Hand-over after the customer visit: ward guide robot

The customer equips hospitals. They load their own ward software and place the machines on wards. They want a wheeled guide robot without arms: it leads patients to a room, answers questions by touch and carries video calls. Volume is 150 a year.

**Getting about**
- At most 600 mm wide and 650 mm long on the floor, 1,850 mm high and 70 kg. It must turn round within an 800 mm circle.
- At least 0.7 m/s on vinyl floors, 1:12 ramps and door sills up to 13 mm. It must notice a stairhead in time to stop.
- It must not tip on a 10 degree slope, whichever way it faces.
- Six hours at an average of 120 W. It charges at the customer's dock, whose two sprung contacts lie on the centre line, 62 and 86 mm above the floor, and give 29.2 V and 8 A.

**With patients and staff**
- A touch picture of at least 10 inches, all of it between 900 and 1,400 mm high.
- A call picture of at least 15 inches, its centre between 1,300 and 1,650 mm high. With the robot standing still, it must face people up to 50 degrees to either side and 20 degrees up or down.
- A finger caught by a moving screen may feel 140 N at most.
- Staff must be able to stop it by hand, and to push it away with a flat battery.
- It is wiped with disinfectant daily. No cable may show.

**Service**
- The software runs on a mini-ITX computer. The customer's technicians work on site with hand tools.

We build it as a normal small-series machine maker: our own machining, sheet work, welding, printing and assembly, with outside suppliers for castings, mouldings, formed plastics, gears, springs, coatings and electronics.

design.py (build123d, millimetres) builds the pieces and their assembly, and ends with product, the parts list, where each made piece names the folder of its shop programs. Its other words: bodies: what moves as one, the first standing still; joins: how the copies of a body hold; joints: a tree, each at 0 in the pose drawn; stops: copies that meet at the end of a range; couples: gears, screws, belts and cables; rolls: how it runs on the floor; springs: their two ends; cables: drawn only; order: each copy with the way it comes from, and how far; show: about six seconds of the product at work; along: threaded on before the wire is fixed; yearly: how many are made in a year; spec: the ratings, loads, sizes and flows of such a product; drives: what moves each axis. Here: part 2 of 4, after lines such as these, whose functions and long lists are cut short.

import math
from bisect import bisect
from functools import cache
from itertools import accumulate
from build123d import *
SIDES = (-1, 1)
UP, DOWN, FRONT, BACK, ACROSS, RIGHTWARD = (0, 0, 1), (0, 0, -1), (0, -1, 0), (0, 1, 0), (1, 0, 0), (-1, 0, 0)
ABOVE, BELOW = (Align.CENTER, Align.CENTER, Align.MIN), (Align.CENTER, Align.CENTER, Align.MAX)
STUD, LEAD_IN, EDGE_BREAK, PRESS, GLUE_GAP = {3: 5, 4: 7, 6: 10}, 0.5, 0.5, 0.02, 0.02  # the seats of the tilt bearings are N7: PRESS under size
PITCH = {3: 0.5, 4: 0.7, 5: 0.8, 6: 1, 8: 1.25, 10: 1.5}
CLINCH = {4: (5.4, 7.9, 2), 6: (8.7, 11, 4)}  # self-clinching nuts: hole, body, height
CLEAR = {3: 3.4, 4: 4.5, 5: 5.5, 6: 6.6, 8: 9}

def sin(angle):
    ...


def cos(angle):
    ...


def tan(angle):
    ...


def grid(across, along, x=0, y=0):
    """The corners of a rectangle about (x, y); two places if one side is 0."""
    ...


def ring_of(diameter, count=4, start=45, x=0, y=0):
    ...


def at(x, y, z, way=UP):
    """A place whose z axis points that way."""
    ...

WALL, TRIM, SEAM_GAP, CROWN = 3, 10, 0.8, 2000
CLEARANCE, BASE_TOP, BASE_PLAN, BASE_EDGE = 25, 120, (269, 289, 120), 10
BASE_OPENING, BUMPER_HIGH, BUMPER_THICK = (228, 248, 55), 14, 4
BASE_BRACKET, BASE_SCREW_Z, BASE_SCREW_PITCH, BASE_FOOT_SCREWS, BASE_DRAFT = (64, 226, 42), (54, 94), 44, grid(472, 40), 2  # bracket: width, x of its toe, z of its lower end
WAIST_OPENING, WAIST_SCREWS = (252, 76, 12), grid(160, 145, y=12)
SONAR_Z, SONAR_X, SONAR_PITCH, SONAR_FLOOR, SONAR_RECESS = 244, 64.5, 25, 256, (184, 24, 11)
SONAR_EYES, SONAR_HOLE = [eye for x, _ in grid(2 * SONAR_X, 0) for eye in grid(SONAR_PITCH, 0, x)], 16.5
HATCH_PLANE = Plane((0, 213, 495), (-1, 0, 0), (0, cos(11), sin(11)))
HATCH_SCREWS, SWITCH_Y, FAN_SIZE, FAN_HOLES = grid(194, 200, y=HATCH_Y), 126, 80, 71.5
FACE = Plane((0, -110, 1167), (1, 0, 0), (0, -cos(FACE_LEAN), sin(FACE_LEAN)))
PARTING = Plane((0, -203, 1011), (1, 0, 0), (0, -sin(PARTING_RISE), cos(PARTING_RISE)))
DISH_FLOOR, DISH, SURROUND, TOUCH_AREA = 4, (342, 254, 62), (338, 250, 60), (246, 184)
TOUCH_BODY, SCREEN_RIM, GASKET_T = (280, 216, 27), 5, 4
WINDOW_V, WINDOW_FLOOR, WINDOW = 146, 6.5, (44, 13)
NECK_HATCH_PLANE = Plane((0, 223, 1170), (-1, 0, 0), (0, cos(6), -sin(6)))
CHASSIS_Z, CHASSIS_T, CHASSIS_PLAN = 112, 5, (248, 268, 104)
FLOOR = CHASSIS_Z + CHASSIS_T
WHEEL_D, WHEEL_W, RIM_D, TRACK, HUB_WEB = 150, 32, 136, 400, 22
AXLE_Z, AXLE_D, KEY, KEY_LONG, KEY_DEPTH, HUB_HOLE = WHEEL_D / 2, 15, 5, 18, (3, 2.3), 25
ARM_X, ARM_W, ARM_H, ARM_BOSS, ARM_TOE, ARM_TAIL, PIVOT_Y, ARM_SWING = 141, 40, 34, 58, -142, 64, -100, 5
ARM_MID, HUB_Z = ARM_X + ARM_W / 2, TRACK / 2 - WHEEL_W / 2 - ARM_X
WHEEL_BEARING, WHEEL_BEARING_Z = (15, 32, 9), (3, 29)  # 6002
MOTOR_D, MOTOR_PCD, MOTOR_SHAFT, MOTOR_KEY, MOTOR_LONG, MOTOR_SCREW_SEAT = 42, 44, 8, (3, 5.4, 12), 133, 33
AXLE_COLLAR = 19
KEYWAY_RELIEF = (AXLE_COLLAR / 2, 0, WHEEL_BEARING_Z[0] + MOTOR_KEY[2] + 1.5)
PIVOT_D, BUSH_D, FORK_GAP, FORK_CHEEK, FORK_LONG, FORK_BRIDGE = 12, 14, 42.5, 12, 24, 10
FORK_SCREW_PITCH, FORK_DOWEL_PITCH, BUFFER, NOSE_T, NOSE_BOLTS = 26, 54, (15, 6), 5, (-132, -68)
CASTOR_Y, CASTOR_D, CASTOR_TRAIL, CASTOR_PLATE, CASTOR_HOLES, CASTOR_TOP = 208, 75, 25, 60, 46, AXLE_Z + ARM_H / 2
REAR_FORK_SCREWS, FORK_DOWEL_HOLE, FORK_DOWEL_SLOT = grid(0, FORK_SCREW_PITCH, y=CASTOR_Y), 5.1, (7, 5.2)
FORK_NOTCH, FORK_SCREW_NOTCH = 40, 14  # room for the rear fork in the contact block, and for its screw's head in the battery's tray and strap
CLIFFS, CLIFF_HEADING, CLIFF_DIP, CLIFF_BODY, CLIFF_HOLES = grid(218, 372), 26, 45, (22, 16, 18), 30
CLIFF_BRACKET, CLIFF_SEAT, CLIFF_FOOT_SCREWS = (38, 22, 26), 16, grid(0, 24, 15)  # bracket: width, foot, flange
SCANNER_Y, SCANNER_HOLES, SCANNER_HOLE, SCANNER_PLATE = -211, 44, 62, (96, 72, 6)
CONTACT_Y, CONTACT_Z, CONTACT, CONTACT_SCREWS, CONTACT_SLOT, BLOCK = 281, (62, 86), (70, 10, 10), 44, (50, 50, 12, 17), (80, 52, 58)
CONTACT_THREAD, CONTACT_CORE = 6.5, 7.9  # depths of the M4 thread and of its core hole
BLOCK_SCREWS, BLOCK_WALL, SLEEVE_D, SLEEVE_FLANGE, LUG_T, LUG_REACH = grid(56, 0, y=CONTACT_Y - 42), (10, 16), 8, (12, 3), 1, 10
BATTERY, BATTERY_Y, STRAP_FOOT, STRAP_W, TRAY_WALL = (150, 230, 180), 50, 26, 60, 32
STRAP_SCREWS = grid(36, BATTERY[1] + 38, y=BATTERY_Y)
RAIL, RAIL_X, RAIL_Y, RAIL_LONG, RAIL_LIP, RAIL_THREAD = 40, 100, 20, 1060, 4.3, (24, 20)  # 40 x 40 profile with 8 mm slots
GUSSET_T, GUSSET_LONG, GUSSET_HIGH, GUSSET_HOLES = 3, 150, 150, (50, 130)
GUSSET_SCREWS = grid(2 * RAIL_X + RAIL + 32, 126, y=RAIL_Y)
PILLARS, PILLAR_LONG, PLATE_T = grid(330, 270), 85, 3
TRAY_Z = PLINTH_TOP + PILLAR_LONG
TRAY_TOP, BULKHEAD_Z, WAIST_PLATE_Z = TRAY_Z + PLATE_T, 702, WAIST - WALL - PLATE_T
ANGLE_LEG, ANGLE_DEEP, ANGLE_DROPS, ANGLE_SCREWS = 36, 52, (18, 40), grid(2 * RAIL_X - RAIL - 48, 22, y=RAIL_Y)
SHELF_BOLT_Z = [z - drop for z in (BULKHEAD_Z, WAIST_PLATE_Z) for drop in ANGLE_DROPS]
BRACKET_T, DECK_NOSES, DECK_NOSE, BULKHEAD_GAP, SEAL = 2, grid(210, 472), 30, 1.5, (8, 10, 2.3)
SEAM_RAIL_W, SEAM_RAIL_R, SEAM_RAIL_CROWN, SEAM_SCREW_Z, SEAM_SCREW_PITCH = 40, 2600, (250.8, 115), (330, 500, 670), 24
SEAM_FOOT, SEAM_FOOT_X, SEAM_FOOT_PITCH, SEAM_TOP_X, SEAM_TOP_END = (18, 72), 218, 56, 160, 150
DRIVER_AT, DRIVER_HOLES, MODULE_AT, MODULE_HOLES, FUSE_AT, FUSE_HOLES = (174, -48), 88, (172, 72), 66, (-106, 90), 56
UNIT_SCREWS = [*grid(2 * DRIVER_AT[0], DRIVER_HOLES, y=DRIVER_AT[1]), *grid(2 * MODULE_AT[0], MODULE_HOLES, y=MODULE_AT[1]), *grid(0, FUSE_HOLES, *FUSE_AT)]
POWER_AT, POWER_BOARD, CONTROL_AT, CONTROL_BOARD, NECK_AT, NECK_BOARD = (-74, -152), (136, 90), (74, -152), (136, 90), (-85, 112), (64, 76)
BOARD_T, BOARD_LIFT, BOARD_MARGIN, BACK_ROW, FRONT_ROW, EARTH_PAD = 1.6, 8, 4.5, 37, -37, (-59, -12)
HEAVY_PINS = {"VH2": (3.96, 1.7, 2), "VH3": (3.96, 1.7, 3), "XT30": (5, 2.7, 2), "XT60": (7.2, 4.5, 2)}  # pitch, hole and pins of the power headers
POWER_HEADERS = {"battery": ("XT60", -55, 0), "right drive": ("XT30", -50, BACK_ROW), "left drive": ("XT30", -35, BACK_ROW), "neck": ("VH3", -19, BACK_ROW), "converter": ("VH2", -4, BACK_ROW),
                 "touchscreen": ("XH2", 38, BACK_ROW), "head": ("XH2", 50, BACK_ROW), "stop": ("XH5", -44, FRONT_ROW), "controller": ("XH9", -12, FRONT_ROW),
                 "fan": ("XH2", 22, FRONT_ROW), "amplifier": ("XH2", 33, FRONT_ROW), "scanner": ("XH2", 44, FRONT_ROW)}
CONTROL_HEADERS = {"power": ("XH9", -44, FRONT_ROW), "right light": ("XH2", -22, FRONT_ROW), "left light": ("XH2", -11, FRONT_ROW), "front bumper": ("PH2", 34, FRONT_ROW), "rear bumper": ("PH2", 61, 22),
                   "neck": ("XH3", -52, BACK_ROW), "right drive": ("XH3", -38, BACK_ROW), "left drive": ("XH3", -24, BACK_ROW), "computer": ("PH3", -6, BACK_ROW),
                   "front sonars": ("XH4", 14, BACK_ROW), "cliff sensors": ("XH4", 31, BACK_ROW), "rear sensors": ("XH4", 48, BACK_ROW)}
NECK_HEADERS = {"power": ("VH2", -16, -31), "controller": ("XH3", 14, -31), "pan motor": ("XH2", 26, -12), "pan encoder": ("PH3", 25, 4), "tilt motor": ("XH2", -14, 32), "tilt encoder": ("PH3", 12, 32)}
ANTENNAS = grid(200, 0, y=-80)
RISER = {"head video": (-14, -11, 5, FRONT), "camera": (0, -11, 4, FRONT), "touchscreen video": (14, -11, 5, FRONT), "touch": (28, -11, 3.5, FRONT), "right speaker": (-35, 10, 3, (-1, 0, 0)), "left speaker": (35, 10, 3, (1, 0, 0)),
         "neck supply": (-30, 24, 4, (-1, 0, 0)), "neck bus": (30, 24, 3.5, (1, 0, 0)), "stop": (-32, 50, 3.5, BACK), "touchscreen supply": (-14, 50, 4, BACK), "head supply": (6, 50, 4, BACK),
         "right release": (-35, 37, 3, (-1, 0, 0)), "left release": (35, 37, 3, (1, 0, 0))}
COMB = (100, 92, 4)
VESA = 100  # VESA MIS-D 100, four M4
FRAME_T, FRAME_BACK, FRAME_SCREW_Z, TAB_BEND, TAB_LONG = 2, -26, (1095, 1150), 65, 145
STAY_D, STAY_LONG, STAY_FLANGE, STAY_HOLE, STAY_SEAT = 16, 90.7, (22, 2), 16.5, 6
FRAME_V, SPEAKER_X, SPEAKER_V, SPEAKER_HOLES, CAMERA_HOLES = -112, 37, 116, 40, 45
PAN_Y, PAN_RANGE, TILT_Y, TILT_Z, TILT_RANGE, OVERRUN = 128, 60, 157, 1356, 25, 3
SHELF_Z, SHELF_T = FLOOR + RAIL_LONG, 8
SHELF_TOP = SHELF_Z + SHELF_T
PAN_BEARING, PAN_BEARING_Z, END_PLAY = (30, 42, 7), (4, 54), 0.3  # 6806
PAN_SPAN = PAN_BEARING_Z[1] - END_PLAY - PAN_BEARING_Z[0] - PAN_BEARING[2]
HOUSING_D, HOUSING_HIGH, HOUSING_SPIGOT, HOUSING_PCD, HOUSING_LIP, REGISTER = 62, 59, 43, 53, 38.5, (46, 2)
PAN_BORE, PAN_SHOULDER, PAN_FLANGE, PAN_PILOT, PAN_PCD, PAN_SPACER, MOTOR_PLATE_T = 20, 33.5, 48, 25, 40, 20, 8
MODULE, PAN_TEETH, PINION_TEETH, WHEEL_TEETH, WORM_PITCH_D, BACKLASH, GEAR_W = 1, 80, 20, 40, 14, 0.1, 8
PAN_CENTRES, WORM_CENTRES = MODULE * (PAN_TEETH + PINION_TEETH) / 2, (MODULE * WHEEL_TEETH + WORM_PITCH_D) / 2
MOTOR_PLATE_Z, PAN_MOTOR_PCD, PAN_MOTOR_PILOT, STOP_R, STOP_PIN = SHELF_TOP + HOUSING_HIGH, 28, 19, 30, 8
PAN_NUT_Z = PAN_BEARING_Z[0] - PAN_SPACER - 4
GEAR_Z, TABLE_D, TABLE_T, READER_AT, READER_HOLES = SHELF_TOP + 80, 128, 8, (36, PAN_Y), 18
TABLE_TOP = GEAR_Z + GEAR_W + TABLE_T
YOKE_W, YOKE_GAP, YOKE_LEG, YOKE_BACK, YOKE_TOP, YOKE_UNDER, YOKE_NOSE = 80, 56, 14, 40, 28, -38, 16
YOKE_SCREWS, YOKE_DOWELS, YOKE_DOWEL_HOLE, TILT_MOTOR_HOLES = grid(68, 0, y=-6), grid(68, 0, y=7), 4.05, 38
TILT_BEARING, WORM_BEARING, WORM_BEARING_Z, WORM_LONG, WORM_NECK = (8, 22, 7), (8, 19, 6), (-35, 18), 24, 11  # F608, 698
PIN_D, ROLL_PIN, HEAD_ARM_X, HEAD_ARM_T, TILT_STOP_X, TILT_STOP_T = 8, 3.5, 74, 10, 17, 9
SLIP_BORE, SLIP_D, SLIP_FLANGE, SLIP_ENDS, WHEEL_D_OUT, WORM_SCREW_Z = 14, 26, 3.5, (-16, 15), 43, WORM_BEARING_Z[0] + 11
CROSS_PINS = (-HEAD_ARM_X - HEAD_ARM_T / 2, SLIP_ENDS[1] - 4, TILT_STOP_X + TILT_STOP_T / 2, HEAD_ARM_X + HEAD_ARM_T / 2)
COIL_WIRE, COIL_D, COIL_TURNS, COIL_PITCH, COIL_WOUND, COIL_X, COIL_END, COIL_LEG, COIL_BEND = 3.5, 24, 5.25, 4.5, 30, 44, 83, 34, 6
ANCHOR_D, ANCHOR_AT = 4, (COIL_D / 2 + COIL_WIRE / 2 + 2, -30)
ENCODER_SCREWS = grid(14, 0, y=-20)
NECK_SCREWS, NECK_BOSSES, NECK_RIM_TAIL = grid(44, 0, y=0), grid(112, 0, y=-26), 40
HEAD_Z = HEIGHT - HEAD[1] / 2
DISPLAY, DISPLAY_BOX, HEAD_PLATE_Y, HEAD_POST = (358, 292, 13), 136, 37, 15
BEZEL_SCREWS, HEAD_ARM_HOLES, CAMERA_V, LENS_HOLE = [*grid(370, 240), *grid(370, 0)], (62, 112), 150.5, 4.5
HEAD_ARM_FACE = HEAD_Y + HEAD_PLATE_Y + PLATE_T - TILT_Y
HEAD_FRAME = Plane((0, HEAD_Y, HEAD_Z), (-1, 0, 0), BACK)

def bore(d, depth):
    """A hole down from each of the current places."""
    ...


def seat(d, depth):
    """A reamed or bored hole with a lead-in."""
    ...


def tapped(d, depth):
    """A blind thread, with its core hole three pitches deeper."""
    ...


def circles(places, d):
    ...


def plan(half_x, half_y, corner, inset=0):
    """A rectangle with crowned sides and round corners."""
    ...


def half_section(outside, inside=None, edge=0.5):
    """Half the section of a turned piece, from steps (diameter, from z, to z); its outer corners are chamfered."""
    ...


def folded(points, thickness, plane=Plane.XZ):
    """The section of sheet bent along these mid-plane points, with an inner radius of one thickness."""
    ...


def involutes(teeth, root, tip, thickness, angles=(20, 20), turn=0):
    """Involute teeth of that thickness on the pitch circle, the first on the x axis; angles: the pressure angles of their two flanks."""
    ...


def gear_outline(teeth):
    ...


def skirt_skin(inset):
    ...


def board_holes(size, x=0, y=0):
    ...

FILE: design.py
def make_pivot_fork():
    """About the pivot, x along it; the shoulder screw enters from +x, which faces the robot's middle."""
    width, top = FORK_GAP + 2 * FORK_CHEEK, CHASSIS_Z - AXLE_Z
    with BuildPart() as part:
        with Locations((0, 0, top)):
            Box(width, FORK_LONG, top + 12, align=BELOW)
        with Locations((0, 0, top - FORK_BRIDGE)):
            Box(FORK_GAP, FORK_LONG, top + 12, align=BELOW, mode=Mode.SUBTRACT)
        with Locations(at(width / 2, 0, 0, (1, 0, 0))):
            seat(PIVOT_D, FORK_CHEEK)
            bore(10, width)
        with Locations((0, 0, top)):
            with Locations(*grid(FORK_SCREW_PITCH, 0)):
                bore(6, FORK_BRIDGE)
            with Locations(*grid(FORK_DOWEL_PITCH, 0)):
                seat(5, 9)
    return part.part


def make_axle():
    """In the drive arm's coordinates. Its collar lies between the two bearings."""
    start, past, end = WHEEL_BEARING_Z[0] + 0.5, WHEEL_BEARING_Z[1] + WHEEL_BEARING[2], HUB_Z + HUB_WEB - 0.5
    collar = (WHEEL_BEARING_Z[0] + WHEEL_BEARING[2], WHEEL_BEARING_Z[1])
    with BuildPart() as part:
        revolve(half_section([(AXLE_D, start, collar[0]), (AXLE_COLLAR, *collar), (AXLE_D, collar[1], past), (AXLE_D - 0.03, past, end)]))
        with Locations(at(0, 0, start, DOWN)):
            seat(MOTOR_SHAFT, 24)
        with Locations((0, 0, start)):  # keyway for the gearmotor's shaft, DIN 6885 3 x 3
            Box(MOTOR_KEY[1], MOTOR_KEY[0], MOTOR_KEY[2], align=(Align.MIN, Align.CENTER, Align.MIN), mode=Mode.SUBTRACT)
        with Locations(at(*KEYWAY_RELIEF, (1, 0, 0))):  # run-out for the keyway's tool
            bore(4, KEYWAY_RELIEF[0])
        with Locations((0, 0, end)):
            tapped(6, 16)
        with BuildSketch(Plane((AXLE_D / 2, 0, HUB_Z + HUB_WEB / 2 - 1), UP, (1, 0, 0))):  # DIN 6885 A 5 x 5
            SlotOverall(KEY_LONG, KEY)
        extrude(amount=-KEY_DEPTH[0], mode=Mode.SUBTRACT)
    return part.part


def make_sleeve(outside, inside, length):
    with BuildPart() as part:
        revolve(half_section([(outside, 0, length)], [(inside, 0, length)], 0.3))
    return part.part


def make_wheel_spacer():
    return make_sleeve(20, AXLE_D + 0.1, HUB_Z - WHEEL_BEARING_Z[1] - WHEEL_BEARING[2])


def make_wheel_hub():
    with BuildPart() as part:
        revolve(half_section([(RIM_D, 0, WHEEL_W)], [(AXLE_D, 0, HUB_WEB), (RIM_D - 14, HUB_WEB, WHEEL_W)]))
        Box(AXLE_D / 2 + KEY_DEPTH[1], KEY, HUB_WEB, align=(Align.MIN, Align.CENTER, Align.MIN), mode=Mode.SUBTRACT)
        with Locations((0, 0, HUB_WEB)), PolarLocations(38, 6, 30):
            bore(HUB_HOLE, HUB_WEB)
    return part.part


def make_tyre():
    with BuildPart() as part:
        Cylinder(WHEEL_D / 2, WHEEL_W, align=ABOVE)
        fillet(part.edges().filter_by(GeomType.CIRCLE), 5)
        revolve(half_section([(RIM_D, 0, WHEEL_W)]), mode=Mode.SUBTRACT)
    return part.part


def make_contact_block():
    """z = 0 is the underside of the chassis plate, y = 0 the seat of the contacts."""
    with BuildPart() as part:
        Box(*BLOCK, align=(Align.CENTER, Align.MAX, Align.MAX))
        with Locations((0, -BLOCK_WALL[0], -BLOCK_WALL[1])):
            Box(BLOCK[0], BLOCK[1], BLOCK[2], align=(Align.CENTER, Align.MAX, Align.MAX), mode=Mode.SUBTRACT)
        with Locations(*[(x, y - CONTACT_Y) for x, y in BLOCK_SCREWS]):
            bore(6, BLOCK_WALL[1])
        with Locations((0, -BLOCK[1])):
            bore(FORK_NOTCH, BLOCK_WALL[1])
        for side, d in zip(SIDES, (CLEAR[4], SLEEVE_D)):
            with Locations(*[at(side * CONTACT_SCREWS / 2, 0, z - CHASSIS_Z, BACK) for z in CONTACT_Z]):
                bore(d, BLOCK_WALL[0])
    return part.part


def make_contact_sleeve():
    """The terminal screw clamps the lug on it, and it on the contact: no plastic lies in the joint."""
    with BuildPart() as part:
        revolve(half_section([(SLEEVE_D - 0.1, -BLOCK_WALL[0], 0), (SLEEVE_FLANGE[0], 0, SLEEVE_FLANGE[1])], [(CLEAR[4], -BLOCK_WALL[0], SLEEVE_FLANGE[1])], 0.3))
    return part.part


def make_charging_contact():
    with BuildPart() as part:
        Box(*CONTACT, align=BELOW)
        with Locations(*grid(CONTACT_SCREWS, 0)):
            bore(4, CONTACT_THREAD)
            bore(4 - PITCH[4], CONTACT_CORE)
    return part.part


def make_battery_tray():
    t, half = BRACKET_T, BATTERY[0] / 2 + 0.5 + 1.5 * BRACKET_T
    with BuildPart() as part:
        extrude(folded([(-half, TRAY_WALL), (-half, t / 2), (half, t / 2), (half, TRAY_WALL)], t), BATTERY[1] / 2 + STRAP_FOOT + 2, both=True)
        with Locations((0, -BATTERY_Y, t)), Locations(*STRAP_SCREWS):
            bore(CLEAR[5], t)
        with Locations((0, -BATTERY_Y, t)), Locations(REAR_FORK_SCREWS[0]):
            bore(FORK_SCREW_NOTCH, t)
    return part.part


def battery_clip(side, rising):
    """A strip with a screwed foot at the battery's front (-1) or back (1); rising: its further corners, y in half lengths of the battery."""
    t = BRACKET_T
    half = BATTERY[1] / 2 + 1.5 * t + 0.5
    with BuildPart() as part:
        extrude(folded([(side * (half + STRAP_FOOT - 2), t / 2), (side * half, t / 2), *((y * half, z) for y, z in rising)], t, Plane.YZ), STRAP_W / 2, both=True)
        with Locations((0, -BATTERY_Y, t)), Locations(*STRAP_SCREWS):
            bore(CLEAR[5], t)
    return part.part


def make_battery_stop():
    return battery_clip(-1, [(-1, TRAY_WALL)])


def make_battery_strap():
    """It hooks over the battery's front edge, and comes off from behind."""
    top = BATTERY[2] + BRACKET_T / 2
    with BuildPart() as part:
        add(battery_clip(1, [(1, top), (-1, top), (-1, top - 24)]))
        with Locations((0, -BATTERY_Y, BRACKET_T)), Locations(REAR_FORK_SCREWS[0]):
            bore(FORK_SCREW_NOTCH, BRACKET_T)
    return part.part


# Column

def rail_section():
    half = RAIL / 2
    with BuildSketch() as sketch:
        RectangleRounded(RAIL, RAIL, 3)
        with PolarLocations(0, 4):
            slot = [(half, 4.1), (half - RAIL_LIP, 4.1), (half - RAIL_LIP, 10), (12.5, 10), (7.8, 5.3)]
            Polygon(*slot, *[(x, -y) for x, y in slot[::-1]], align=None, mode=Mode.SUBTRACT)
        with Locations(*grid(30, 30)):
            RectangleRounded(5, 5, 1, mode=Mode.SUBTRACT)
        circles([(0, 0)], 6.8)
    return sketch.sketch


def rail_holes(heights):
    return [at(RAIL / 2, 0, z - FLOOR, ACROSS) for z in heights]


def make_column_rail():
    """Its cross holes set the heights of the bulkhead, the waist plate and the chest."""
    with BuildPart() as part:
        extrude(rail_section(), RAIL_LONG)
        for end, depth in zip((at(0, 0, 0, DOWN), at(0, 0, RAIL_LONG)), RAIL_THREAD):
            with Locations(end):
                bore(8, depth)
        for heights, d in ((SHELF_BOLT_Z, CLEAR[6]), (FRAME_SCREW_Z, 6)):
            with Locations(*rail_holes(heights)):
                bore(d, RAIL)
    return part.part


def make_gusset():
    """x = 0 lies on the rail, z = 0 on the chassis plate."""
    t, half = GUSSET_T, GUSSET_LONG / 2
    with BuildPart() as part:
        extrude(folded([(t / 2, GUSSET_HIGH), (t / 2, t / 2), (24, t / 2)], t), half, both=True)
        with BuildSketch(Plane.YZ) as side:
            Polygon((-half, 0), (half, 0), (half, 22), (RAIL / 2, GUSSET_HIGH), (-RAIL / 2, GUSSET_HIGH), (-half, 22), align=None)
            fillet(side.vertices().group_by(Axis.Y)[-1], 6)
            circles([(0, z) for z in GUSSET_HOLES], CLEAR[6])
        extrude(amount=30, mode=Mode.INTERSECT)
        with Locations((-RAIL_X - RAIL / 2, -RAIL_Y, t)), Locations(*GUSSET_SCREWS[2:]):
            bore(CLEAR[5], t)
    return part.part


def make_shelf_angle():
    """x = 0 lies on the rail, z = 0 under the plate that it carries."""
    t = GUSSET_T
    with BuildPart() as part:
        extrude(folded([(t / 2, -ANGLE_DEEP), (t / 2, -t / 2), (ANGLE_LEG, -t / 2)], t), RAIL / 2, both=True)
        with Locations(*[at(t, 0, -drop, ACROSS) for drop in ANGLE_DROPS]):
            bore(CLINCH[6][0], t)
        with Locations((RAIL_X - RAIL / 2, -RAIL_Y)), Locations(*ANGLE_SCREWS[:2]):
            bore(CLINCH[4][0], t)
    return part.part


def seam_lean(z, radius=SEAM_RAIL_R):
    return math.degrees(math.asin((z - SEAM_RAIL_CROWN[1]) / radius))


def seam_nuts():
    """On the inside of the seam rail; their z axes point inward."""
    centre = Pos(SEAM_RAIL_CROWN[0] - SEAM_RAIL_R, 0, SEAM_RAIL_CROWN[1])
    return [centre * Rot(0, -seam_lean(z), 0) * at(SEAM_RAIL_R - PLATE_T, side * SEAM_SCREW_PITCH / 2, 0, RIGHTWARD) for side in SIDES for z in SEAM_SCREW_Z]


def make_seam_rail():
    """It stands on the electronics deck and lies under the bulkhead. Its foot is wide, so that a driver passes beside it."""
    t, (crown, level), heel = PLATE_T, SEAM_RAIL_CROWN, SEAM_FOOT_X - SEAM_FOOT[0] / 2
    with BuildPart() as part:
        with BuildSketch(Plane.XZ):
            for inset, mode in ((0, Mode.ADD), (t, Mode.SUBTRACT)):
                with BuildSketch(mode=mode) as band:
                    with Locations((SEAM_TOP_END, TRAY_TOP + inset)):
                        Rectangle(crown, BULKHEAD_Z - TRAY_TOP - 2 * inset, align=Align.MIN)
                    with Locations((crown - SEAM_RAIL_R, level)):
                        Circle(SEAM_RAIL_R - inset, mode=Mode.INTERSECT)
                    fillet(band.vertices().sort_by(Axis.X)[2:], 2 * t - inset)
            with Locations((heel, TRAY_TOP)):
                Rectangle(crown, 4 * t, align=(Align.MAX, Align.CENTER), mode=Mode.SUBTRACT)
        extrude(amount=SEAM_RAIL_W / 2, both=True)
        with BuildSketch(Plane((SEAM_FOOT_X, 0, TRAY_TOP))):
            Rectangle(*SEAM_FOOT)
            circles(grid(0, SEAM_FOOT_PITCH), CLEAR[4])
        extrude(amount=t)
        with Locations(*seam_nuts(), (SEAM_TOP_X, 0, BULKHEAD_Z)), Locations((0, 0, 1)):
            bore(CLINCH[4][0], t + 2)
    return part.part


def cliff_seat():
    """The underside of the cliff bracket's flange, where the sensor sits; y runs down the flange."""
    down, t = Vector(-sin(CLIFF_DIP), 0, -cos(CLIFF_DIP)), GUSSET_T
    return Plane(Vector(0, 0, -t / 2) + down * CLIFF_SEAT, FRONT, (cos(CLIFF_DIP), 0, -sin(CLIFF_DIP))).offset(t / 2).location


def make_cliff_bracket():
    """z = 0 is the underside of the electronics deck; the sensor looks toward +x."""
    (width, foot, flange), t = CLIFF_BRACKET, GUSSET_T
    with BuildPart() as part:
        extrude(folded([(foot, -t / 2), (0, -t / 2), (-flange * sin(CLIFF_DIP), -t / 2 - flange * cos(CLIFF_DIP))], t), width / 2, both=True)
        with Locations(*CLIFF_FOOT_SCREWS):
            bore(CLEAR[3], t)
        with Locations(cliff_seat()), Locations(*grid(CLIFF_HOLES, 0)):
            bore(3, t)
    return part.part


def make_electronics_deck():
    with BuildPart() as part:
        with BuildSketch(Plane.XY.offset(TRAY_Z)) as sketch:
            add(plan(226, 238, 112))
            for x, y in DECK_NOSES:  # they back the skirts
                with Locations((x, y - math.copysign(DECK_NOSE / 2, y))):
                    SlotCenterToCenter(DECK_NOSE, DECK_NOSE, rotation=90)
            with Locations((0, 100)):  # the battery stands in this bay
                RectangleRounded(BATTERY[0] + 16, 400, 10, mode=Mode.SUBTRACT)
            with Locations(*grid(216, 0, y=DRIVER_AT[1] - 2)):  # ways for the motors' cables, and for the lights and sonars
                SlotOverall(76, 18, rotation=90, mode=Mode.SUBTRACT)
            with Locations((0, -205)):
                SlotOverall(170, 12, mode=Mode.SUBTRACT)
            with Locations((0, RAIL_Y)):
                RectangleRounded(2 * RAIL_X + RAIL + 24, RAIL + 10, 5, mode=Mode.SUBTRACT)
            circles(PILLARS, CLEAR[6])
            circles([*UNIT_SCREWS, *grid(2 * SEAM_FOOT_X, SEAM_FOOT_PITCH)], CLINCH[4][0])
            circles([tuple((place * Pos(*hole)).position)[:2] for place in CLIFF_BRACKETS for hole in CLIFF_FOOT_SCREWS], 3)
            circles([*board_holes(POWER_BOARD, *POWER_AT), *board_holes(CONTROL_BOARD, *CONTROL_AT)], 3)
        extrude(amount=PLATE_T)
    return part.part


def column_plate(outline, z, *holes):
    """A plate that is lowered over both rails and lies on two angles; holes: places and diameter."""
    with BuildPart() as part:
        with BuildSketch(Plane.XY.offset(z)):
            add(outline)
            with Locations(*grid(2 * RAIL_X, 0, y=RAIL_Y)):
                RectangleRounded(RAIL + 1, RAIL + 1, 2, mode=Mode.SUBTRACT)
            with Locations((0, RAIL_Y)):
                RectangleRounded(80, WAIST_OPENING[1], 8, mode=Mode.SUBTRACT)
            circles(ANGLE_SCREWS, CLEAR[4])
            for places, d in holes:
                circles(places, d)
        extrude(amount=PLATE_T)
    return part.part


def skirt_section(inset, z):
    """The room inside the skirts at that height, less the inset."""
    return skirt_skin(WALL + inset).intersect(Plane.XY.offset(z)).faces()[0].moved(Pos(0, 0, -z))


def make_bulkhead():
    """Its edge backs the top of both skirts."""
    return column_plate(skirt_section(BULKHEAD_GAP, BULKHEAD_Z + PLATE_T), BULKHEAD_Z, (ANTENNAS, CLEAR[6]), (grid(2 * SEAM_TOP_X, 0), CLEAR[4]))


def make_skirt_seal():
    """A foam strip round the bulkhead's edge, which the skirts squeeze on both sides of their seam."""
    wide, high, squeeze = SEAL
    with BuildPart() as part:
        add(skirt_skin(WALL - squeeze))
        split(bisect_by=Plane.XY.offset(BULKHEAD_Z + PLATE_T))
        split(bisect_by=Plane.XY.offset(BULKHEAD_Z + PLATE_T + high), keep=Keep.BOTTOM)
        add(skirt_skin(WALL - squeeze + wide), mode=Mode.SUBTRACT)
    return part.part


def make_cable_comb():
    """It lies over the bulkhead's opening, and holds each cable in a hole of its size."""
    with BuildPart() as part:
        with BuildSketch(Plane.XY.offset(BULKHEAD_Z + PLATE_T)):
            with Locations((0, RAIL_Y)):
                RectangleRounded(*COMB)
            for x, y, d, way in RISER.values():
                with Locations(Plane((x, y, 0), way, UP)):
                    Circle(d / 2, mode=Mode.SUBTRACT)
                    Rectangle(COMB[0], 1, align=(Align.MIN, Align.CENTER), mode=Mode.SUBTRACT)
        extrude(amount=PLATE_T)
    return part.part


def make_waist_plate():
    return column_plate(plan(138, 108, 60), WAIST_PLATE_Z, (WAIST_SCREWS, CLINCH[6][0]))


def speaker_plane():
    """The front of the chest frame's lower tab, in the face's coordinates; y runs down the tab."""
    heel, down = Vector(0, FRAME_V - 12, FRAME_BACK - FRAME_T / 2), Vector(0, -cos(TAB_BEND), -sin(TAB_BEND))
    return Plane(heel, (-1, 0, 0), Vector(-1, 0, 0).cross(down)).offset(FRAME_T / 2)


def make_chest_frame():
    """In the face's coordinates: the screen's plate, two wings back to the rails, and a tab for the speakers."""
    t, wing = FRAME_T, RAIL_X + RAIL / 2 + FRAME_T / 2
    middle = FRAME_BACK - t / 2
    holes = [FACE.to_local_coords(Vector(0, RAIL_Y, z)) for z in FRAME_SCREW_Z]
    with BuildPart() as part:
        extrude(folded([(-wing, -200), (-wing, middle), (wing, middle), (wing, -200)], t), 200, both=True)
        with BuildSketch(Plane.YZ) as side:
            low, high = holes
            Polygon((FRAME_V, 0), (FRAME_V, FRAME_BACK - 18), (low.Y - 8, low.Z - 22), (high.Y + 22, high.Z - 6), (100, FRAME_BACK - 18), (100, 0), align=None)
            fillet(side.vertices().sort_by(Axis.Y)[:2], 12)
            circles([(p.Y, p.Z) for p in holes], CLEAR[6])
        extrude(amount=200, both=True, mode=Mode.INTERSECT)
        tab = speaker_plane().offset(-t / 2)
        end = tab.from_local_coords((0, TAB_LONG))
        extrude(folded([(FRAME_V, middle), (tab.origin.Y, middle), (end.Y, end.Z)], t, Plane.YZ), 2 * SPEAKER_X, both=True)
        with BuildSketch(Plane.XY.offset(FRAME_BACK)):
            with Locations((0, WINDOW_V - 26)):
                RectangleRounded(100, 76, 6)
        extrude(amount=-t)
        with BuildSketch(Plane.XY.offset(FRAME_BACK)):
            with Locations(*grid(VESA, VESA)):
                Circle(CLEAR[4] / 2)
            with Locations(*grid(CAMERA_HOLES, 0, y=WINDOW_V)):
                Circle(CLEAR[3] / 2)
            RectangleRounded(72, 60, 8)
            with Locations((0, WINDOW_V)):
                Circle(7)
        extrude(amount=-t, mode=Mode.SUBTRACT)
        with Locations(speaker_plane()), Locations(*grid(2 * SPEAKER_X, 0, y=SPEAKER_V)):
            bore(12, t)
            with Locations(*grid(SPEAKER_HOLES, 0)):
                bore(CLEAR[4], t)
    return part.part


def make_chest_stay():
    """It passes through the tub's flank and ties it to the column; its screw clamps the chest frame's wing."""
    end = STAY_LONG + STAY_FLANGE[1]
    with BuildPart() as part:
        revolve(half_section([(STAY_D, 0, STAY_LONG), (STAY_FLANGE[0], STAY_LONG, end)], [(CLEAR[6], 0, end)], 0.4))
        with Locations((0, 0, end)):
            seat(11, STAY_SEAT)
    return part.part


# Neck

def make_neck_shelf():
    """z = 0 is its top, the origin on the pan axis."""
    with BuildPart() as part:
        with BuildSketch() as sketch:
            near, half = RAIL_Y - RAIL / 2 - PAN_Y, RAIL_X + RAIL / 2 - 1
            Polygon((-half, near), (half, near), (half, near + RAIL), (56, 36), (-half, 36), align=None)
            fillet(sketch.vertices(), 8)
            circles(grid(2 * RAIL_X, 0, y=RAIL_Y - PAN_Y), CLEAR[8])
            circles(ring_of(HOUSING_PCD), CLEAR[4])
            circles([(0, -PAN_CENTRES)], 38)
            circles([*grid(0, READER_HOLES, READER_AT[0], 0), *board_holes(NECK_BOARD, NECK_AT[0], NECK_AT[1] - PAN_Y)], 3)
            with Locations((0, RAIL_Y - PAN_Y + 4)):
                RectangleRounded(90, 22, 10, mode=Mode.SUBTRACT)
        extrude(amount=-SHELF_T)
        seat(HOUSING_SPIGOT, SHELF_T)
    return part.part


def make_pan_housing():
    with BuildPart() as part:
        top = HOUSING_HIGH + REGISTER[1] - 0.2
        revolve(half_section([(HOUSING_SPIGOT - 0.04, -3, 0), (HOUSING_D, 0, HOUSING_HIGH), (REGISTER[0] - 0.04, HOUSING_HIGH, top)], [(HOUSING_LIP, -3, PAN_BEARING_Z[0]), (PAN_BEARING[1], PAN_BEARING_Z[0], top)]))
        with Locations(at(0, 0, HOUSING_HIGH), at(0, 0, 0, DOWN)), Locations(*ring_of(HOUSING_PCD)):
            tapped(4, 10)
    return part.part


def make_bearing_spacer():
    return make_sleeve(PAN_BEARING[1] - 0.15, HOUSING_LIP, PAN_SPAN)


def make_inner_spacer():
    """Between the inner rings, so that the locknut clamps a solid stack. Its collar centres it in the outer spacer until the shaft is in."""
    with BuildPart() as part:
        revolve(half_section([(PAN_SHOULDER, 0, 15), (HOUSING_LIP - 0.8, 15, PAN_SPAN - 15), (PAN_SHOULDER, PAN_SPAN - 15, PAN_SPAN)], [(PAN_BEARING[0] + 0.1, 0, PAN_SPAN)], 0.3))
    return part.part


def make_pan_motor_plate():
    """It shuts the bearings in, and carries the pan motor and the stop pin. Its two bored seats set the gears' centres."""
    with BuildPart() as part:
        with BuildSketch() as sketch:
            Circle(STOP_R + STOP_PIN / 2 + 6)
            with Locations((0, -PAN_CENTRES / 2)):
                SlotCenterToCenter(PAN_CENTRES, 40, rotation=90)
            fillet([v for v in sketch.vertices() if -40 < v.Y < -20], 6)
            circles([(0, 0)], HOUSING_LIP)
            circles(ring_of(HOUSING_PCD), CLEAR[4])
            circles(ring_of(PAN_MOTOR_PCD, y=-PAN_CENTRES), CLEAR[3])
        extrude(amount=MOTOR_PLATE_T)
        with Locations(at(0, 0, 0, DOWN)):
            seat(*REGISTER)
        with Locations(at(0, -PAN_CENTRES, 0, DOWN)):
            seat(PAN_MOTOR_PILOT, MOTOR_PLATE_T)
        with Locations((0, STOP_R, MOTOR_PLATE_T)):
            seat(STOP_PIN, MOTOR_PLATE_T)
    return part.part


def make_pan_shaft():
    """z = 0 is the top of the neck shelf. The lower end has the M30 x 1.5 thread of a KM6 locknut."""
    d, shoulder, flange = PAN_BEARING[0], PAN_BEARING_Z[1] - END_PLAY + PAN_BEARING[2], GEAR_Z - SHELF_TOP
    end, top = PAN_NUT_Z - 9, flange + GEAR_W + 6
    with BuildPart() as part:
        revolve(half_section([(d, end, PAN_NUT_Z - 1), (d - 2.4, PAN_NUT_Z - 1, PAN_NUT_Z + 2), (d, PAN_NUT_Z + 2, shoulder), (PAN_SHOULDER, shoulder, flange - 8),
                              (PAN_FLANGE, flange - 8, flange), (PAN_PILOT - 0.04, flange, top)], [(PAN_BORE, end, top)], 0.4))
        with Locations((0, 0, flange)), Locations(*ring_of(PAN_PCD)):
            bore(4, 8)
    return part.part


def make_pan_spacer():
    return make_sleeve(PAN_SHOULDER, PAN_BEARING[0] + 0.1, PAN_SPACER)


def make_pan_gear():
    """The stop pin runs in its curved slot."""
    swing = PAN_RANGE + OVERRUN - 1
    with BuildPart() as part:
        with BuildSketch():
            add(gear_outline(PAN_TEETH))
            circles(ring_of(PAN_PCD), CLEAR[4])
            with BuildLine(mode=Mode.PRIVATE):
                path = CenterArc((0, 0), STOP_R, 90 - swing, 2 * swing)
            SlotArc(path, STOP_PIN + 1, mode=Mode.SUBTRACT)
        extrude(amount=GEAR_W)
        with Locations(at(0, 0, 0, DOWN), at(0, 0, GEAR_W)):
            seat(PAN_PILOT, GEAR_W)
    return part.part


def make_pan_pinion():
    """z = 0 is the lower end of its teeth."""
    with BuildPart() as part:
        extrude(gear_outline(PINION_TEETH), GEAR_W - 0.5, dir=UP)
        Cylinder(8, 8, align=BELOW)
        with Locations(at(0, 0, -8, DOWN)):
            seat(6, 2 * GEAR_W)
        with Locations(at(8, 0, -4, (1, 0, 0))):
            bore(4, 8)
    return part.part


def make_turntable():
    """z = 0 is its top, the origin on the pan axis."""
    ahead = TILT_Y - PAN_Y
    with BuildPart() as part:
        with BuildSketch():
            Circle(TABLE_D / 2)
            circles(ring_of(PAN_PCD), CLEAR[4])
            circles([(x, y + ahead) for x, y in YOKE_SCREWS], CLEAR[5])
            circles([(x, y + ahead) for x, y in YOKE_DOWELS], YOKE_DOWEL_HOLE)
            with Locations((0, ahead + WORM_CENTRES + 10)):  # the tilt motor hangs through it
                SlotOverall(52, 32, rotation=90, mode=Mode.SUBTRACT)
        extrude(amount=-TABLE_T)
        with Locations(at(0, 0, -TABLE_T, DOWN)):
            seat(PAN_PILOT, TABLE_T)
        with Locations((0, ahead, -TABLE_T)), Locations(*YOKE_SCREWS):
            Cylinder(5, 5.5, align=ABOVE, mode=Mode.SUBTRACT)
    return part.part

def make_yoke():
    """About the tilt axis: two legs with its bearings, and a bridge behind them with the worm's."""
    foot = TABLE_TOP - TILT_Z
    with BuildPart() as part:
        with BuildSketch(Plane.YZ):
            Polygon((-YOKE_LEG, foot), (YOKE_LEG, foot), (YOKE_LEG, YOKE_UNDER), (YOKE_BACK, YOKE_UNDER), (YOKE_BACK, YOKE_TOP), (YOKE_LEG, YOKE_TOP), (YOKE_LEG, YOKE_NOSE), (-YOKE_LEG, YOKE_NOSE), align=None)
        extrude(amount=YOKE_W / 2, both=True)
        with Locations(*[at(side * YOKE_W / 2, 0, 0, (side, 0, 0)) for side in SIDES]):
            seat(TILT_BEARING[1] - PRESS, YOKE_W / 2)
        Box(YOKE_GAP, 2 * YOKE_LEG, -2 * foot, mode=Mode.SUBTRACT)
        with BuildSketch(Plane(at(0, YOKE_LEG, 0, FRONT))):  # the worm wheel reaches in through it
            RectangleRounded(GEAR_W + 4, 35, 3.5)
        extrude(amount=-9, mode=Mode.SUBTRACT)
        with Locations(at(0, WORM_CENTRES, YOKE_UNDER, DOWN)):
            seat(WORM_BEARING[1] + GLUE_GAP, WORM_BEARING_Z[1] + WORM_BEARING[2] - YOKE_UNDER)  # H7: the outer rings slide in with retaining compound, and the motor's pilot shuts them in
            bore(15, YOKE_TOP - YOKE_UNDER)
            with Locations(*grid(TILT_MOTOR_HOLES, 0)):
                tapped(4, 10)
        with Locations(*[at(x, y, foot, DOWN) for x, y in YOKE_SCREWS]):
            tapped(5, 12)
        with Locations(*[at(x, y, foot, DOWN) for x, y in YOKE_DOWELS]):
            seat(4, 8)
        with Locations(*[at(x, YOKE_BACK, z, BACK) for x, z in NECK_SCREWS]):
            tapped(4, 10)
        with Locations(*[at(-YOKE_W / 2, y, z, (-1, 0, 0)) for y, z in ENCODER_SCREWS]):
            bore(CLEAR[3], (YOKE_W - YOKE_GAP) / 2)
        with Locations(at(0, YOKE_BACK, WORM_SCREW_Z, BACK)):  # way to the worm's set screw
            bore(CLEAR[4], YOKE_BACK - WORM_CENTRES)
        with Locations(at(YOKE_W / 2, *ANCHOR_AT, ACROSS)):
            seat(ANCHOR_D, 8)
    return part.part


def worm_blank():
    (journal, _, width), (low, high), half = WORM_BEARING, WORM_BEARING_Z, WORM_LONG / 2
    return half_section([(journal, low + 0.5, low + width), (WORM_NECK, low + width, -half), (WORM_PITCH_D + 2 * MODULE, -half, half), (WORM_NECK, half, high), (journal, high, high + width)], edge=0.3)


def make_worm():
    """Single start, right hand; z = 0 is the height of the tilt axis."""
    lead, tip, root = math.pi * MODULE, WORM_PITCH_D / 2 + MODULE, WORM_PITCH_D / 2 - 1.25 * MODULE
    low = WORM_BEARING_Z[0]
    width = lambda r: lead / 4 + BACKLASH / 2 + (r - WORM_PITCH_D / 2) * tan(20)
    gap = Plane.XZ * Face(Wire.make_polygon([(root, -width(root)), (tip + 0.2, -width(tip + 0.2)), (tip + 0.2, width(tip + 0.2)), (root, width(root))]))
    turn = Solid.sweep(gap, Edge.make_helix(lead, lead, WORM_PITCH_D / 2), is_frenet=True)
    with BuildPart() as part:
        revolve(worm_blank())
        for k in range(-5, 5):
            add(turn.moved(Location((0, 0, k * lead))), mode=Mode.SUBTRACT)
        with Locations(at(0, 0, low + 0.5, DOWN)):
            seat(4, 17)
        with Locations(at(-WORM_NECK / 2, 0, WORM_SCREW_Z, RIGHTWARD)):
            bore(3, WORM_NECK / 2)
    return part.part


def make_worm_wheel():
    """Throated: each slice of its teeth rolls on the slice of the worm that lies in the same plane."""
    radius, slices = WORM_PITCH_D / 2, []
    for z in (GEAR_W * k / 4 for k in range(-2, 3)):
        reach = math.hypot(radius, z)
        root, tip = (WORM_CENTRES - math.sqrt((radius + depth * MODULE) ** 2 - z * z) for depth in (1.2, -1))
        angles = [math.degrees(math.atan(tan(20) * radius / reach + side * MODULE / 2 * z / reach ** 2)) for side in SIDES[::-1]]
        thickness = math.pi * MODULE / 2 - BACKLASH + 2 * (reach - radius) * tan(20)
        slices.append(involutes(WHEEL_TEETH, root, min(tip, WHEEL_D_OUT / 2), thickness, angles, math.degrees(math.atan(z / radius)) / WHEEL_TEETH).moved(Pos(0, 0, z)))
    with BuildPart() as part:
        add(Solid.make_loft(slices))
        Cylinder(SLIP_BORE / 2 + 0.02, 2 * GEAR_W, mode=Mode.SUBTRACT)
    return part.part


def make_slip_hub():
    """Its flange and its nut carry the friction linings and disc springs that grip the worm wheel"""
    (start, end), half = SLIP_ENDS, GEAR_W / 2
    with BuildPart() as part:
        revolve(half_section([(SLIP_BORE, start, half), (SLIP_D, half, half + SLIP_FLANGE), (18, half + SLIP_FLANGE, end)], [(PIN_D, start, end)]))
        with Locations(at(9, 0, CROSS_PINS[1], ACROSS)):
            bore(ROLL_PIN, 18)
    return part.part


def make_slip_nut():
    start, half = SLIP_ENDS[0] + 1, GEAR_W / 2
    with BuildPart() as part:
        revolve(half_section([(SLIP_D, -half - SLIP_FLANGE, -half)], [(SLIP_BORE, -half - SLIP_FLANGE, -half)]))
        with BuildSketch(Plane.XY.offset(start)):
            RegularPolygon(9.5, 6, major_radius=False)
            circles([(0, 0)], SLIP_BORE)
        extrude(amount=-start - half - SLIP_FLANGE)
    return part.part


def make_balance_spring():
    """About the tilt pin, as fitted. One leg hangs down beside the anchor pin, the other enters the head's arm."""
    r, top = COIL_D / 2, COIL_X + COIL_TURNS * COIL_PITCH
    with BuildPart() as part:
        with Locations((0, 0, COIL_X - COIL_WIRE / 2)):
            Cylinder(r + COIL_WIRE / 2 + 0.02, top - COIL_X + COIL_WIRE + 0.02, align=ABOVE)
            Cylinder(r - COIL_WIRE / 2 - 0.02, top - COIL_X + COIL_WIRE + 0.02, align=ABOVE, mode=Mode.SUBTRACT)
        with Locations(at(r, 0, COIL_X + 0.01, FRONT)):
            Cylinder(COIL_WIRE / 2, COIL_LEG, align=ABOVE)
        with BuildLine() as leg:
            FilletPolyline((1, r, top), (-COIL_BEND, r, top), (-COIL_BEND, r, COIL_END), radius=COIL_BEND)
        with BuildSketch(Plane(at(1, r, top, ACROSS))):
            Circle(COIL_WIRE / 2)
        sweep(path=leg.line)
    return part.part


def make_tilt_pin():
    half = HEAD_ARM_X + HEAD_ARM_T
    with BuildPart() as part:
        revolve(half_section([(PIN_D - GLUE_GAP, -half, half)]))
        with Locations(*[at(PIN_D, 0, z, (1, 0, 0)) for z in CROSS_PINS]):
            bore(ROLL_PIN, 2 * PIN_D)
    return part.part


def make_tilt_stop():
    """Either horn meets the yoke's bridge just past the range."""
    reach, tip = 17, 3
    angle = TILT_RANGE + OVERRUN + math.degrees(math.acos((YOKE_LEG - tip) / reach))
    with BuildPart() as part:
        with BuildSketch() as sketch:
            Circle(9)
            with PolarLocations(reach / 2, 2, -angle, 4 * angle):
                SlotCenterToCenter(reach, 2 * tip)
            fillet([v for v in sketch.vertices() if abs(Vector(v).length - 9) < 0.01 and abs(v.Y) > 1], 3.5)
        extrude(amount=TILT_STOP_T / 2, both=True)
        with Locations((0, 0, TILT_STOP_T / 2)):
            seat(PIN_D, TILT_STOP_T)
        with Locations(at(9, 0, 0, (1, 0, 0))):
            bore(ROLL_PIN, 18)
    return part.part


def make_tilt_spacer():
    """Its thick stretch is the balance spring's arbor."""
    length, arbor = HEAD_ARM_X - YOKE_W / 2 - 1.5 - 0.15, (1, 28)
    with BuildPart() as part:
        revolve(half_section([(11, 0, arbor[0]), (18, *arbor), (11, arbor[1], length)], [(PIN_D + 0.1, 0, length)], 0.3))
    return part.part


def make_head_arm():
    """z runs along the tilt pin, y up the head."""
    with BuildPart() as part:
        with BuildSketch() as sketch:
            half, top = -HEAD_ARM_FACE, HEAD_ARM_HOLES[1] + 10
            Polygon((-half, -half), (half, -half), (half, half - 2), (0, half + 12), (0, top), (-half, top), align=None)
            fillet(sketch.vertices().group_by(Axis.Y)[-1], 2)
            fillet([v for v in sketch.vertices() if v.Y < 2 * half + 1], 7)
            circles([(-COIL_BEND, COIL_D / 2)], COIL_WIRE + 0.1)
        extrude(amount=HEAD_ARM_T / 2, both=True)
        with Locations(at(0, 0, HEAD_ARM_T / 2), at(0, 0, -HEAD_ARM_T / 2, DOWN)):
            seat(PIN_D, HEAD_ARM_T)
        with Locations(*[at(HEAD_ARM_FACE, y, 0, (-1, 0, 0)) for y in HEAD_ARM_HOLES]):
            bore(4, 12)
        with Locations(at(HEAD_ARM_FACE, 0, 0, (-1, 0, 0))):
            bore(ROLL_PIN, -2 * HEAD_ARM_FACE)
    return part.part


def make_head_plate():
    """In the head's coordinates."""
    low = TILT_Z - HEAD_Z
    with BuildPart() as part:
        with BuildSketch() as sketch:
            half = HEAD_ARM_X + HEAD_ARM_T + 4
            Polygon((-half, low + 50), (half, low + 50), (half, low + 125), (60, 62), (-60, 62), (-half, low + 125), align=None)
            fillet(sketch.vertices(), 6)
            circles([*grid(VESA, VESA), *((x, low + y) for x in CROSS_PINS[::3] for y in HEAD_ARM_HOLES)], CLEAR[4])
            with Locations((0, -10)):
                RectangleRounded(70, 96, 10, mode=Mode.SUBTRACT)
        extrude(amount=PLATE_T)
    return part.part


# Circuit boards

def bare_board(size, headers):
    with BuildPart() as part:
        with BuildSketch():
            Rectangle(*size)
            circles(board_holes(size), 3.2)
            for kind, x, y in headers.values():
                if kind in HEAVY_PINS:
                    pitch, hole, pins = HEAVY_PINS[kind]
                    circles([(x + (k - (pins - 1) / 2) * pitch, y) for k in range(pins)], hole)
        extrude(amount=BOARD_T)
    return part.part


def make_power_board():
    return bare_board(POWER_BOARD, POWER_HEADERS)


def make_controller_board():
    return bare_board(CONTROL_BOARD, CONTROL_HEADERS)


def make_neck_board():
    return bare_board(NECK_BOARD, NECK_HEADERS)


# Standard parts

def make_screw(standard, d, length):
    """ISO4762 cap, ISO7380 button, ISO10642 countersunk or ISO4026 set screw."""
    key = {3: 2, 4: 2.5, 5: 3, 6: 4, 8: 5}[d]
    with BuildPart() as part:
        Cylinder(d / 2, length, align=BELOW)
        top = 0
        if standard == "ISO4762":
            top, key = d, key + (0.5 if d < 5 else 1)
            Cylinder({3: 5.5, 4: 7, 5: 8.5, 6: 10, 8: 13}[d] / 2, d, align=ABOVE)
        elif standard == "ISO7380":
            top, head = 0.55 * d, {3: 5.7, 4: 7.6, 5: 9.5, 6: 10.5, 8: 14}[d]
            Cylinder(head / 2, top, align=ABOVE)
            fillet(part.edges().sort_by(Axis.Z)[-1], 0.8 * top)
        elif standard == "ISO10642":
            Cone(d / 2, 1.12 * d, 0.62 * d, align=BELOW)
        else:
            key = d / 2
        with BuildSketch(Plane.XY.offset(top)):
            RegularPolygon(key / 2, 6, major_radius=False)
        extrude(amount=-0.4 * d, mode=Mode.SUBTRACT)
    return part.part


def make_ring(outside, inside, length, flange=None):
    """A bearing's ring, washer, bush, insert or pin on z = 0; a flange (diameter, thickness) lies under z = 0."""
    with BuildPart() as part:
        Cylinder(outside / 2, length, align=ABOVE)
        if flange:
            Cylinder(flange[0] / 2, flange[1], align=BELOW)
        if inside:
            Cylinder(inside / 2, 4 * length, mode=Mode.SUBTRACT)
    return part.part


def make_inner_ring(size, flange=0):
    d, outside, width = size
    return make_ring(d + 0.32 * (outside - d), d, width - flange, flange and (d + 0.32 * (outside - d), flange))


def make_outer_ring(size, flange=0):
    d, outside, width = size
    return make_ring(outside, d + 0.36 * (outside - d), width - flange, flange and (outside + 3, flange))


def make_standoff(d, length):
    """Hexagonal, with a stud under z = 0 and a thread in its top."""
    with BuildPart() as part:
        with BuildSketch():
            RegularPolygon({3: 5.5, 4: 7, 6: 10}[d] / 2, 6, major_radius=False)
        extrude(amount=length)
        Cylinder(d / 2, STUD[d], align=BELOW)
        with Locations((0, 0, length)):
            bore(d, min(2 * d, length - 1))
    return part.part


def make_nut(height):
    """M6."""
    with BuildPart() as part:
        with BuildSketch():
            RegularPolygon(5, 6, major_radius=False)
            circles([(0, 0)], 6)
        extrude(amount=height)
    return part.part


def make_clinch_nut(d):
    shank, body, height = CLINCH[d]
    return make_ring(body, d, height, (shank, 0.9))


def make_slot_nut():
    """z = 0 is the rail's face."""
    with BuildPart() as part:
        with Locations((0, 0, -RAIL_LIP)):
            Box(13.5, 22, 5, align=BELOW)
            Box(7.8, 22, 1.5, align=ABOVE)
        bore(6, 10)
    return part.part


def make_key():
    with BuildPart() as part:
        with BuildSketch():
            SlotOverall(KEY_LONG, KEY)
        extrude(amount=KEY)
    return part.part


def make_shoulder_screw():
    """z = 0 is the shoulder that it seats on."""
    with BuildPart() as part:
        revolve(half_section([(10, -16, 0), (PIVOT_D - 0.04, 0, 55), (18, 55, 64)]))
        with BuildSketch(Plane.XY.offset(64)):
            RegularPolygon(3, 6, major_radius=False)
        extrude(amount=-5, mode=Mode.SUBTRACT)
    return part.part


def make_buffer():
    with BuildPart() as part:
        Cylinder(BUFFER[0] / 2, BUFFER[1], align=ABOVE)
        Cylinder(2, CHASSIS_T, align=BELOW)
    return part.part


def make_locknut():
    with BuildPart() as part:
        add(make_ring(45, PAN_BEARING[0], 7))
        with PolarLocations(22.5, 4):
            Box(4, 5, 14, mode=Mode.SUBTRACT)
    return part.part



def make_castor_plate():
    with BuildPart() as part:
        with BuildSketch():
            RectangleRounded(CASTOR_PLATE, CASTOR_PLATE, 6)
            circles(grid(CASTOR_HOLES, CASTOR_HOLES), CLEAR[5])
        extrude(amount=-3)
        revolve(half_section([(22, -15, -12), (12, -12, -7), (40, -7, -3)], edge=100))
    return part.part


def make_castor_fork():
    """z = 0 is the top of its plate; the wheel trails toward +y."""
    axle = (CASTOR_TRAIL, CASTOR_D / 2 - CASTOR_TOP)
    with BuildPart() as part:
        with BuildSketch(Plane.YZ):
            Polygon((-16, -9), (-16, -20), (axle[0] - 9, axle[1] - 6), (axle[0] + 9, axle[1] - 6), (axle[0] + 8, -24), (16, -9), align=None)
        extrude(amount=16.5, both=True)
        with Locations((0, 0, -11.95)):
            Box(28, 100, 100, align=BELOW, mode=Mode.SUBTRACT)
        with Locations((0, 0, -7.05)):
            Cylinder(22, 4.9, align=BELOW)
            bore(12.1, 7)
        with Locations(at(0, *axle, (1, 0, 0))):
            Cylinder(4, 35)
    return part.part


def make_castor_wheel():
    with BuildPart() as part:
        revolve(half_section([(18, -13.8, -10), (56, -10, -9.9), (CASTOR_D, -9.9, 9.9), (56, 9.9, 10), (18, 10, 13.8)], [(8.1, -13.8, 13.8)], 100))
        fillet([e for e in part.edges().filter_by(GeomType.CIRCLE) if e.radius > CASTOR_D / 2 - 1], 6)
    return part.part


def make_drive_motor():
    """Gearbox, motor, brake and encoder behind the mounting face."""
    with BuildPart() as part:
        revolve(half_section([(38, -MOTOR_LONG, -120), (MOTOR_D, -120, -101), (39, -101, -98), (MOTOR_D, -98, -53), (39, -53, -50), (MOTOR_D, -50, -11), (52, -11, 0), (WHEEL_BEARING[1] - 0.06, 0, WHEEL_BEARING_Z[0] - 0.2)],
                             [(0, -MOTOR_LONG, -20), (MOTOR_SHAFT + 0.05, -20, 0), (26, 0, WHEEL_BEARING_Z[0] - 0.2)]))
        with Locations(*ring_of(MOTOR_PCD)):
            bore(4, 10)
    return part.part


def make_drive_motor_shaft():
    with BuildPart() as part:
        revolve(half_section([(MOTOR_SHAFT - 0.01, -19.9, 22)]))
        with Locations((0, 0, 4)):
            Box(MOTOR_KEY[1] - 0.2, MOTOR_KEY[0] - 0.02, MOTOR_KEY[2] - 1, align=(Align.MIN, Align.CENTER, Align.MIN))
    return part.part


def make_pan_motor():
    with BuildPart() as part:
        revolve(half_section([(26, -80, -70), (31, -70, -34), (34, -34, 0), (PAN_MOTOR_PILOT - 0.04, 0, 2)], [(0, -80, -12), (6.05, -12, 2)]))
        with Locations(*ring_of(PAN_MOTOR_PCD)):
            bore(3, 7)
    return part.part


def make_flatted_shaft(d, length):
    """A gearmotor's output, with a flat toward +x."""
    with BuildPart() as part:
        revolve(half_section([(d - 0.01, -11.9, length)], edge=0.3))
        with Locations((d / 2 - 0.5, 0, 6)):
            Box(d, d, length, align=(Align.MIN, Align.CENTER, Align.MIN), mode=Mode.SUBTRACT)
    return part.part


def make_tilt_motor():
    pilot = WORM_BEARING_Z[0] - YOKE_UNDER - 0.15
    with BuildPart() as part:
        with BuildSketch():
            SlotOverall(TILT_MOTOR_HOLES + 10, 12)
            circles(grid(TILT_MOTOR_HOLES, 0), CLEAR[4])
        extrude(amount=-4)
        revolve(half_section([(21, -72, -64), (24, -64, -28), (25, -28, 0), (WORM_BEARING[1] - 0.06, 0, pilot)], edge=0.3))
        with Locations((0, 0, pilot)):
            bore(15, pilot)
            bore(4.05, pilot + 12)
    return part.part


def make_tilt_encoder():
    """z = 0 lies on the inside of the yoke's leg, x runs backward."""
    with BuildPart() as part:
        with BuildSketch():
            with Locations((0, -7)):
                RectangleRounded(24, 38, 6)
            circles([(0, 0)], 13.1)
            circles(ENCODER_SCREWS, 3)
        extrude(amount=9)
    return part.part


def make_unit(size, places, d, corner=3, fins=0, foot=0):
    """A boxed unit on z = 0. With a foot it has ears of that thickness and holes of diameter d at the places; without, threads from below."""
    with BuildPart() as part:
        with BuildSketch():
            RectangleRounded(size[0], size[1], corner)
        extrude(amount=size[2])
        if fins:
            with Locations((0, 0, size[2])), GridLocations(size[0] / (fins + 1), 0, fins, 1):
                Box(size[0] / (fins + 1) / 2, size[1], 6, align=BELOW, mode=Mode.SUBTRACT)
        if foot:
            with BuildSketch():
                RectangleRounded(*(max(s - 4, 2 * max(abs(p[k]) for p in places) + 2.2 * d) for k, s in enumerate(size[:2])), 2)
                circles(places, d)
            extrude(amount=foot)
        elif places:
            with Locations(at(0, 0, 0, DOWN)), Locations(*places):
                bore(d, 8)
    return part.part


def make_scanner():
    with BuildPart() as part:
        add(make_unit((56, 56, 26), grid(SCANNER_HOLES, SCANNER_HOLES), 4, 8))
        revolve(half_section([(58, 26, 51), (55, 51, 85)], edge=2))
    return part.part


def make_sonar():
    """z = 0 is the inside of the skirt."""
    with BuildPart() as part:
        with Locations((0, 0, -8)):
            Box(45, 20, 6, align=BELOW)
            with Locations(*grid(SONAR_PITCH, 0)):
                Cylinder(SONAR_HOLE / 2 - 0.05, 8 + WALL + 0.5, align=ABOVE)
    return part.part


def make_bumper():
    """The front one; the rear one is the same, turned round."""
    with BuildPart() as part:
        for inset, mode in ((-BUMPER_THICK, Mode.ADD), (-0.05, Mode.SUBTRACT)):
            extrude(plan(*BASE_PLAN, inset + TRIM * tan(BASE_DRAFT)).moved(Location((0, 0, CLEARANCE))), BUMPER_HIGH, dir=UP, taper=BASE_DRAFT, mode=mode)
        split(bisect_by=Plane.XZ.offset(SEAM_GAP / 2))
    return part.part


def make_lug():
    """Its barrel is bent up, beside the screw."""
    with BuildPart() as part:
        with BuildSketch():
            Circle(4.5)
            SlotCenterPoint((LUG_REACH / 2, 0), (LUG_REACH, 0), 6)
            circles([(0, 0)], 4.3)
        extrude(amount=LUG_T)
        with Locations((LUG_REACH, 0)):
            Cylinder(2.5, LUG_REACH, align=ABOVE)
    return part.part


def make_touchscreen():
    """z = 0 is the glass; its frame stands in the chest cover's opening, and carries nothing."""
    with BuildPart() as part:
        with Locations((0, 0, FRAME_BACK)):
            add(make_unit(TOUCH_BODY, grid(VESA, VESA), 4))
        Box(TOUCH_AREA[0] + 2, TOUCH_AREA[1] + 2, 2, align=ABOVE, mode=Mode.SUBTRACT)
    return part.part


def make_display():
    """In the head's coordinates."""
    with BuildPart() as part:
        with Locations((0, 0, WALL)):
            add(make_unit(DISPLAY, [], 0))
        with Locations(at(0, 0, HEAD_PLATE_Y, DOWN)):
            add(make_unit((DISPLAY_BOX, DISPLAY_BOX, HEAD_PLATE_Y - WALL - DISPLAY[2]), grid(VESA, VESA), 4))
    return part.part


def make_head_camera():
    """Its lens barrel stands in the bezel's hole."""
    with BuildPart() as part:
        add(make_unit((38, 6, 5), [], 0, 1))
        Cylinder(LENS_HOLE / 2 - 0.1, WALL - 0.2, align=BELOW)
    return part.part


def make_panel_switch(head):
    """z = 0 is the panel's face; head: steps (diameter, from z, to z)."""
    with BuildPart() as part:
        revolve(half_section([(20, -42, -14), (22, -14, 0), *head], edge=1))
    return part.part


def make_fan():
    with BuildPart() as part:
        with BuildSketch():
            RectangleRounded(FAN_SIZE, FAN_SIZE, 4)
            circles([(0, 0)], FAN_SIZE - 4)
            circles(grid(FAN_HOLES, FAN_HOLES), 4)
        extrude(amount=25)
        Cylinder(16, 23, align=ABOVE)
        with PolarLocations(27, 4, 45):
            Box(26, 4, 3, align=ABOVE)
        with Locations((0, 0, 13)), PolarLocations(25, 7):
            Box(22, 20, 1.2, rotation=(45, 0, 0))
    return part.part


def make_antenna():
    with BuildPart() as part:
        revolve(half_section([(6, -6, 0), (12, 0, 22), (9, 22, 105)]))
    return part.part


def make_insert(d):
    with BuildPart() as part:
        Cylinder((d + 1) / 2, 6, align=BELOW)
        bore(d, 6)
    return part.part


# Sockets, plugs and cables

def on(places, z, way=UP):
    return [at(x, y, z, way) for x, y in places]


def turned_round(x, y, z):
    """A place on the right of the robot, turned half round, and one on its left."""
    return [Location((side * x, y, z), 90 - 90 * side) for side in SIDES]


# Plugs: width, thickness, depth in the socket, length outside it
PLUG = {"Signal": (8, 4.5, 4, 7), "Power": (12, 7, 5, 12), **{f"XH{n}": (2.5 * n + 0.8, 4.2, 5, 4) for n in (2, 3, 4, 5, 9)}, **{f"PH{n}": (2 * n + 0.3, 2.9, 4, 3) for n in (2, 3)},
        **{f"VH{n}": (4 * n, 6.8, 8, 6) for n in (2, 3)}, "XT30": (8.6, 3.8, 6, 8), "XT60": (13.8, 6.6, 7, 12)}
SIGNAL, POWER, PLUG_GRIP = "Signal", "Power", 0.05
HEADER_HIGH = {size: high for family, high in (("XH", 7), ("PH", 6), ("VH", 11), ("XT30", 11), ("XT60", 16)) for size in PLUG if size.startswith(family)}
HEADER_WALL, POLE, BEND = 0.8, 3, 3.5
HATCH, CHEST, SCREEN, MONITOR = HATCH_PLANE.location, PARTING.location, FACE.location, HEAD_FRAME.location
ARMS = [at(side * ARM_X, 0, AXLE_Z, (side, 0, 0)) for side in SIDES]
NECK_DOOR, SEAM_RAILS = NECK_HATCH_PLANE.location, turned_round(0, 0, 0)
STAYS = [at(side * (RAIL_X + RAIL / 2 + FRAME_T), RAIL_Y, FRAME_SCREW_Z[0], (side, 0, 0)) for side in SIDES]
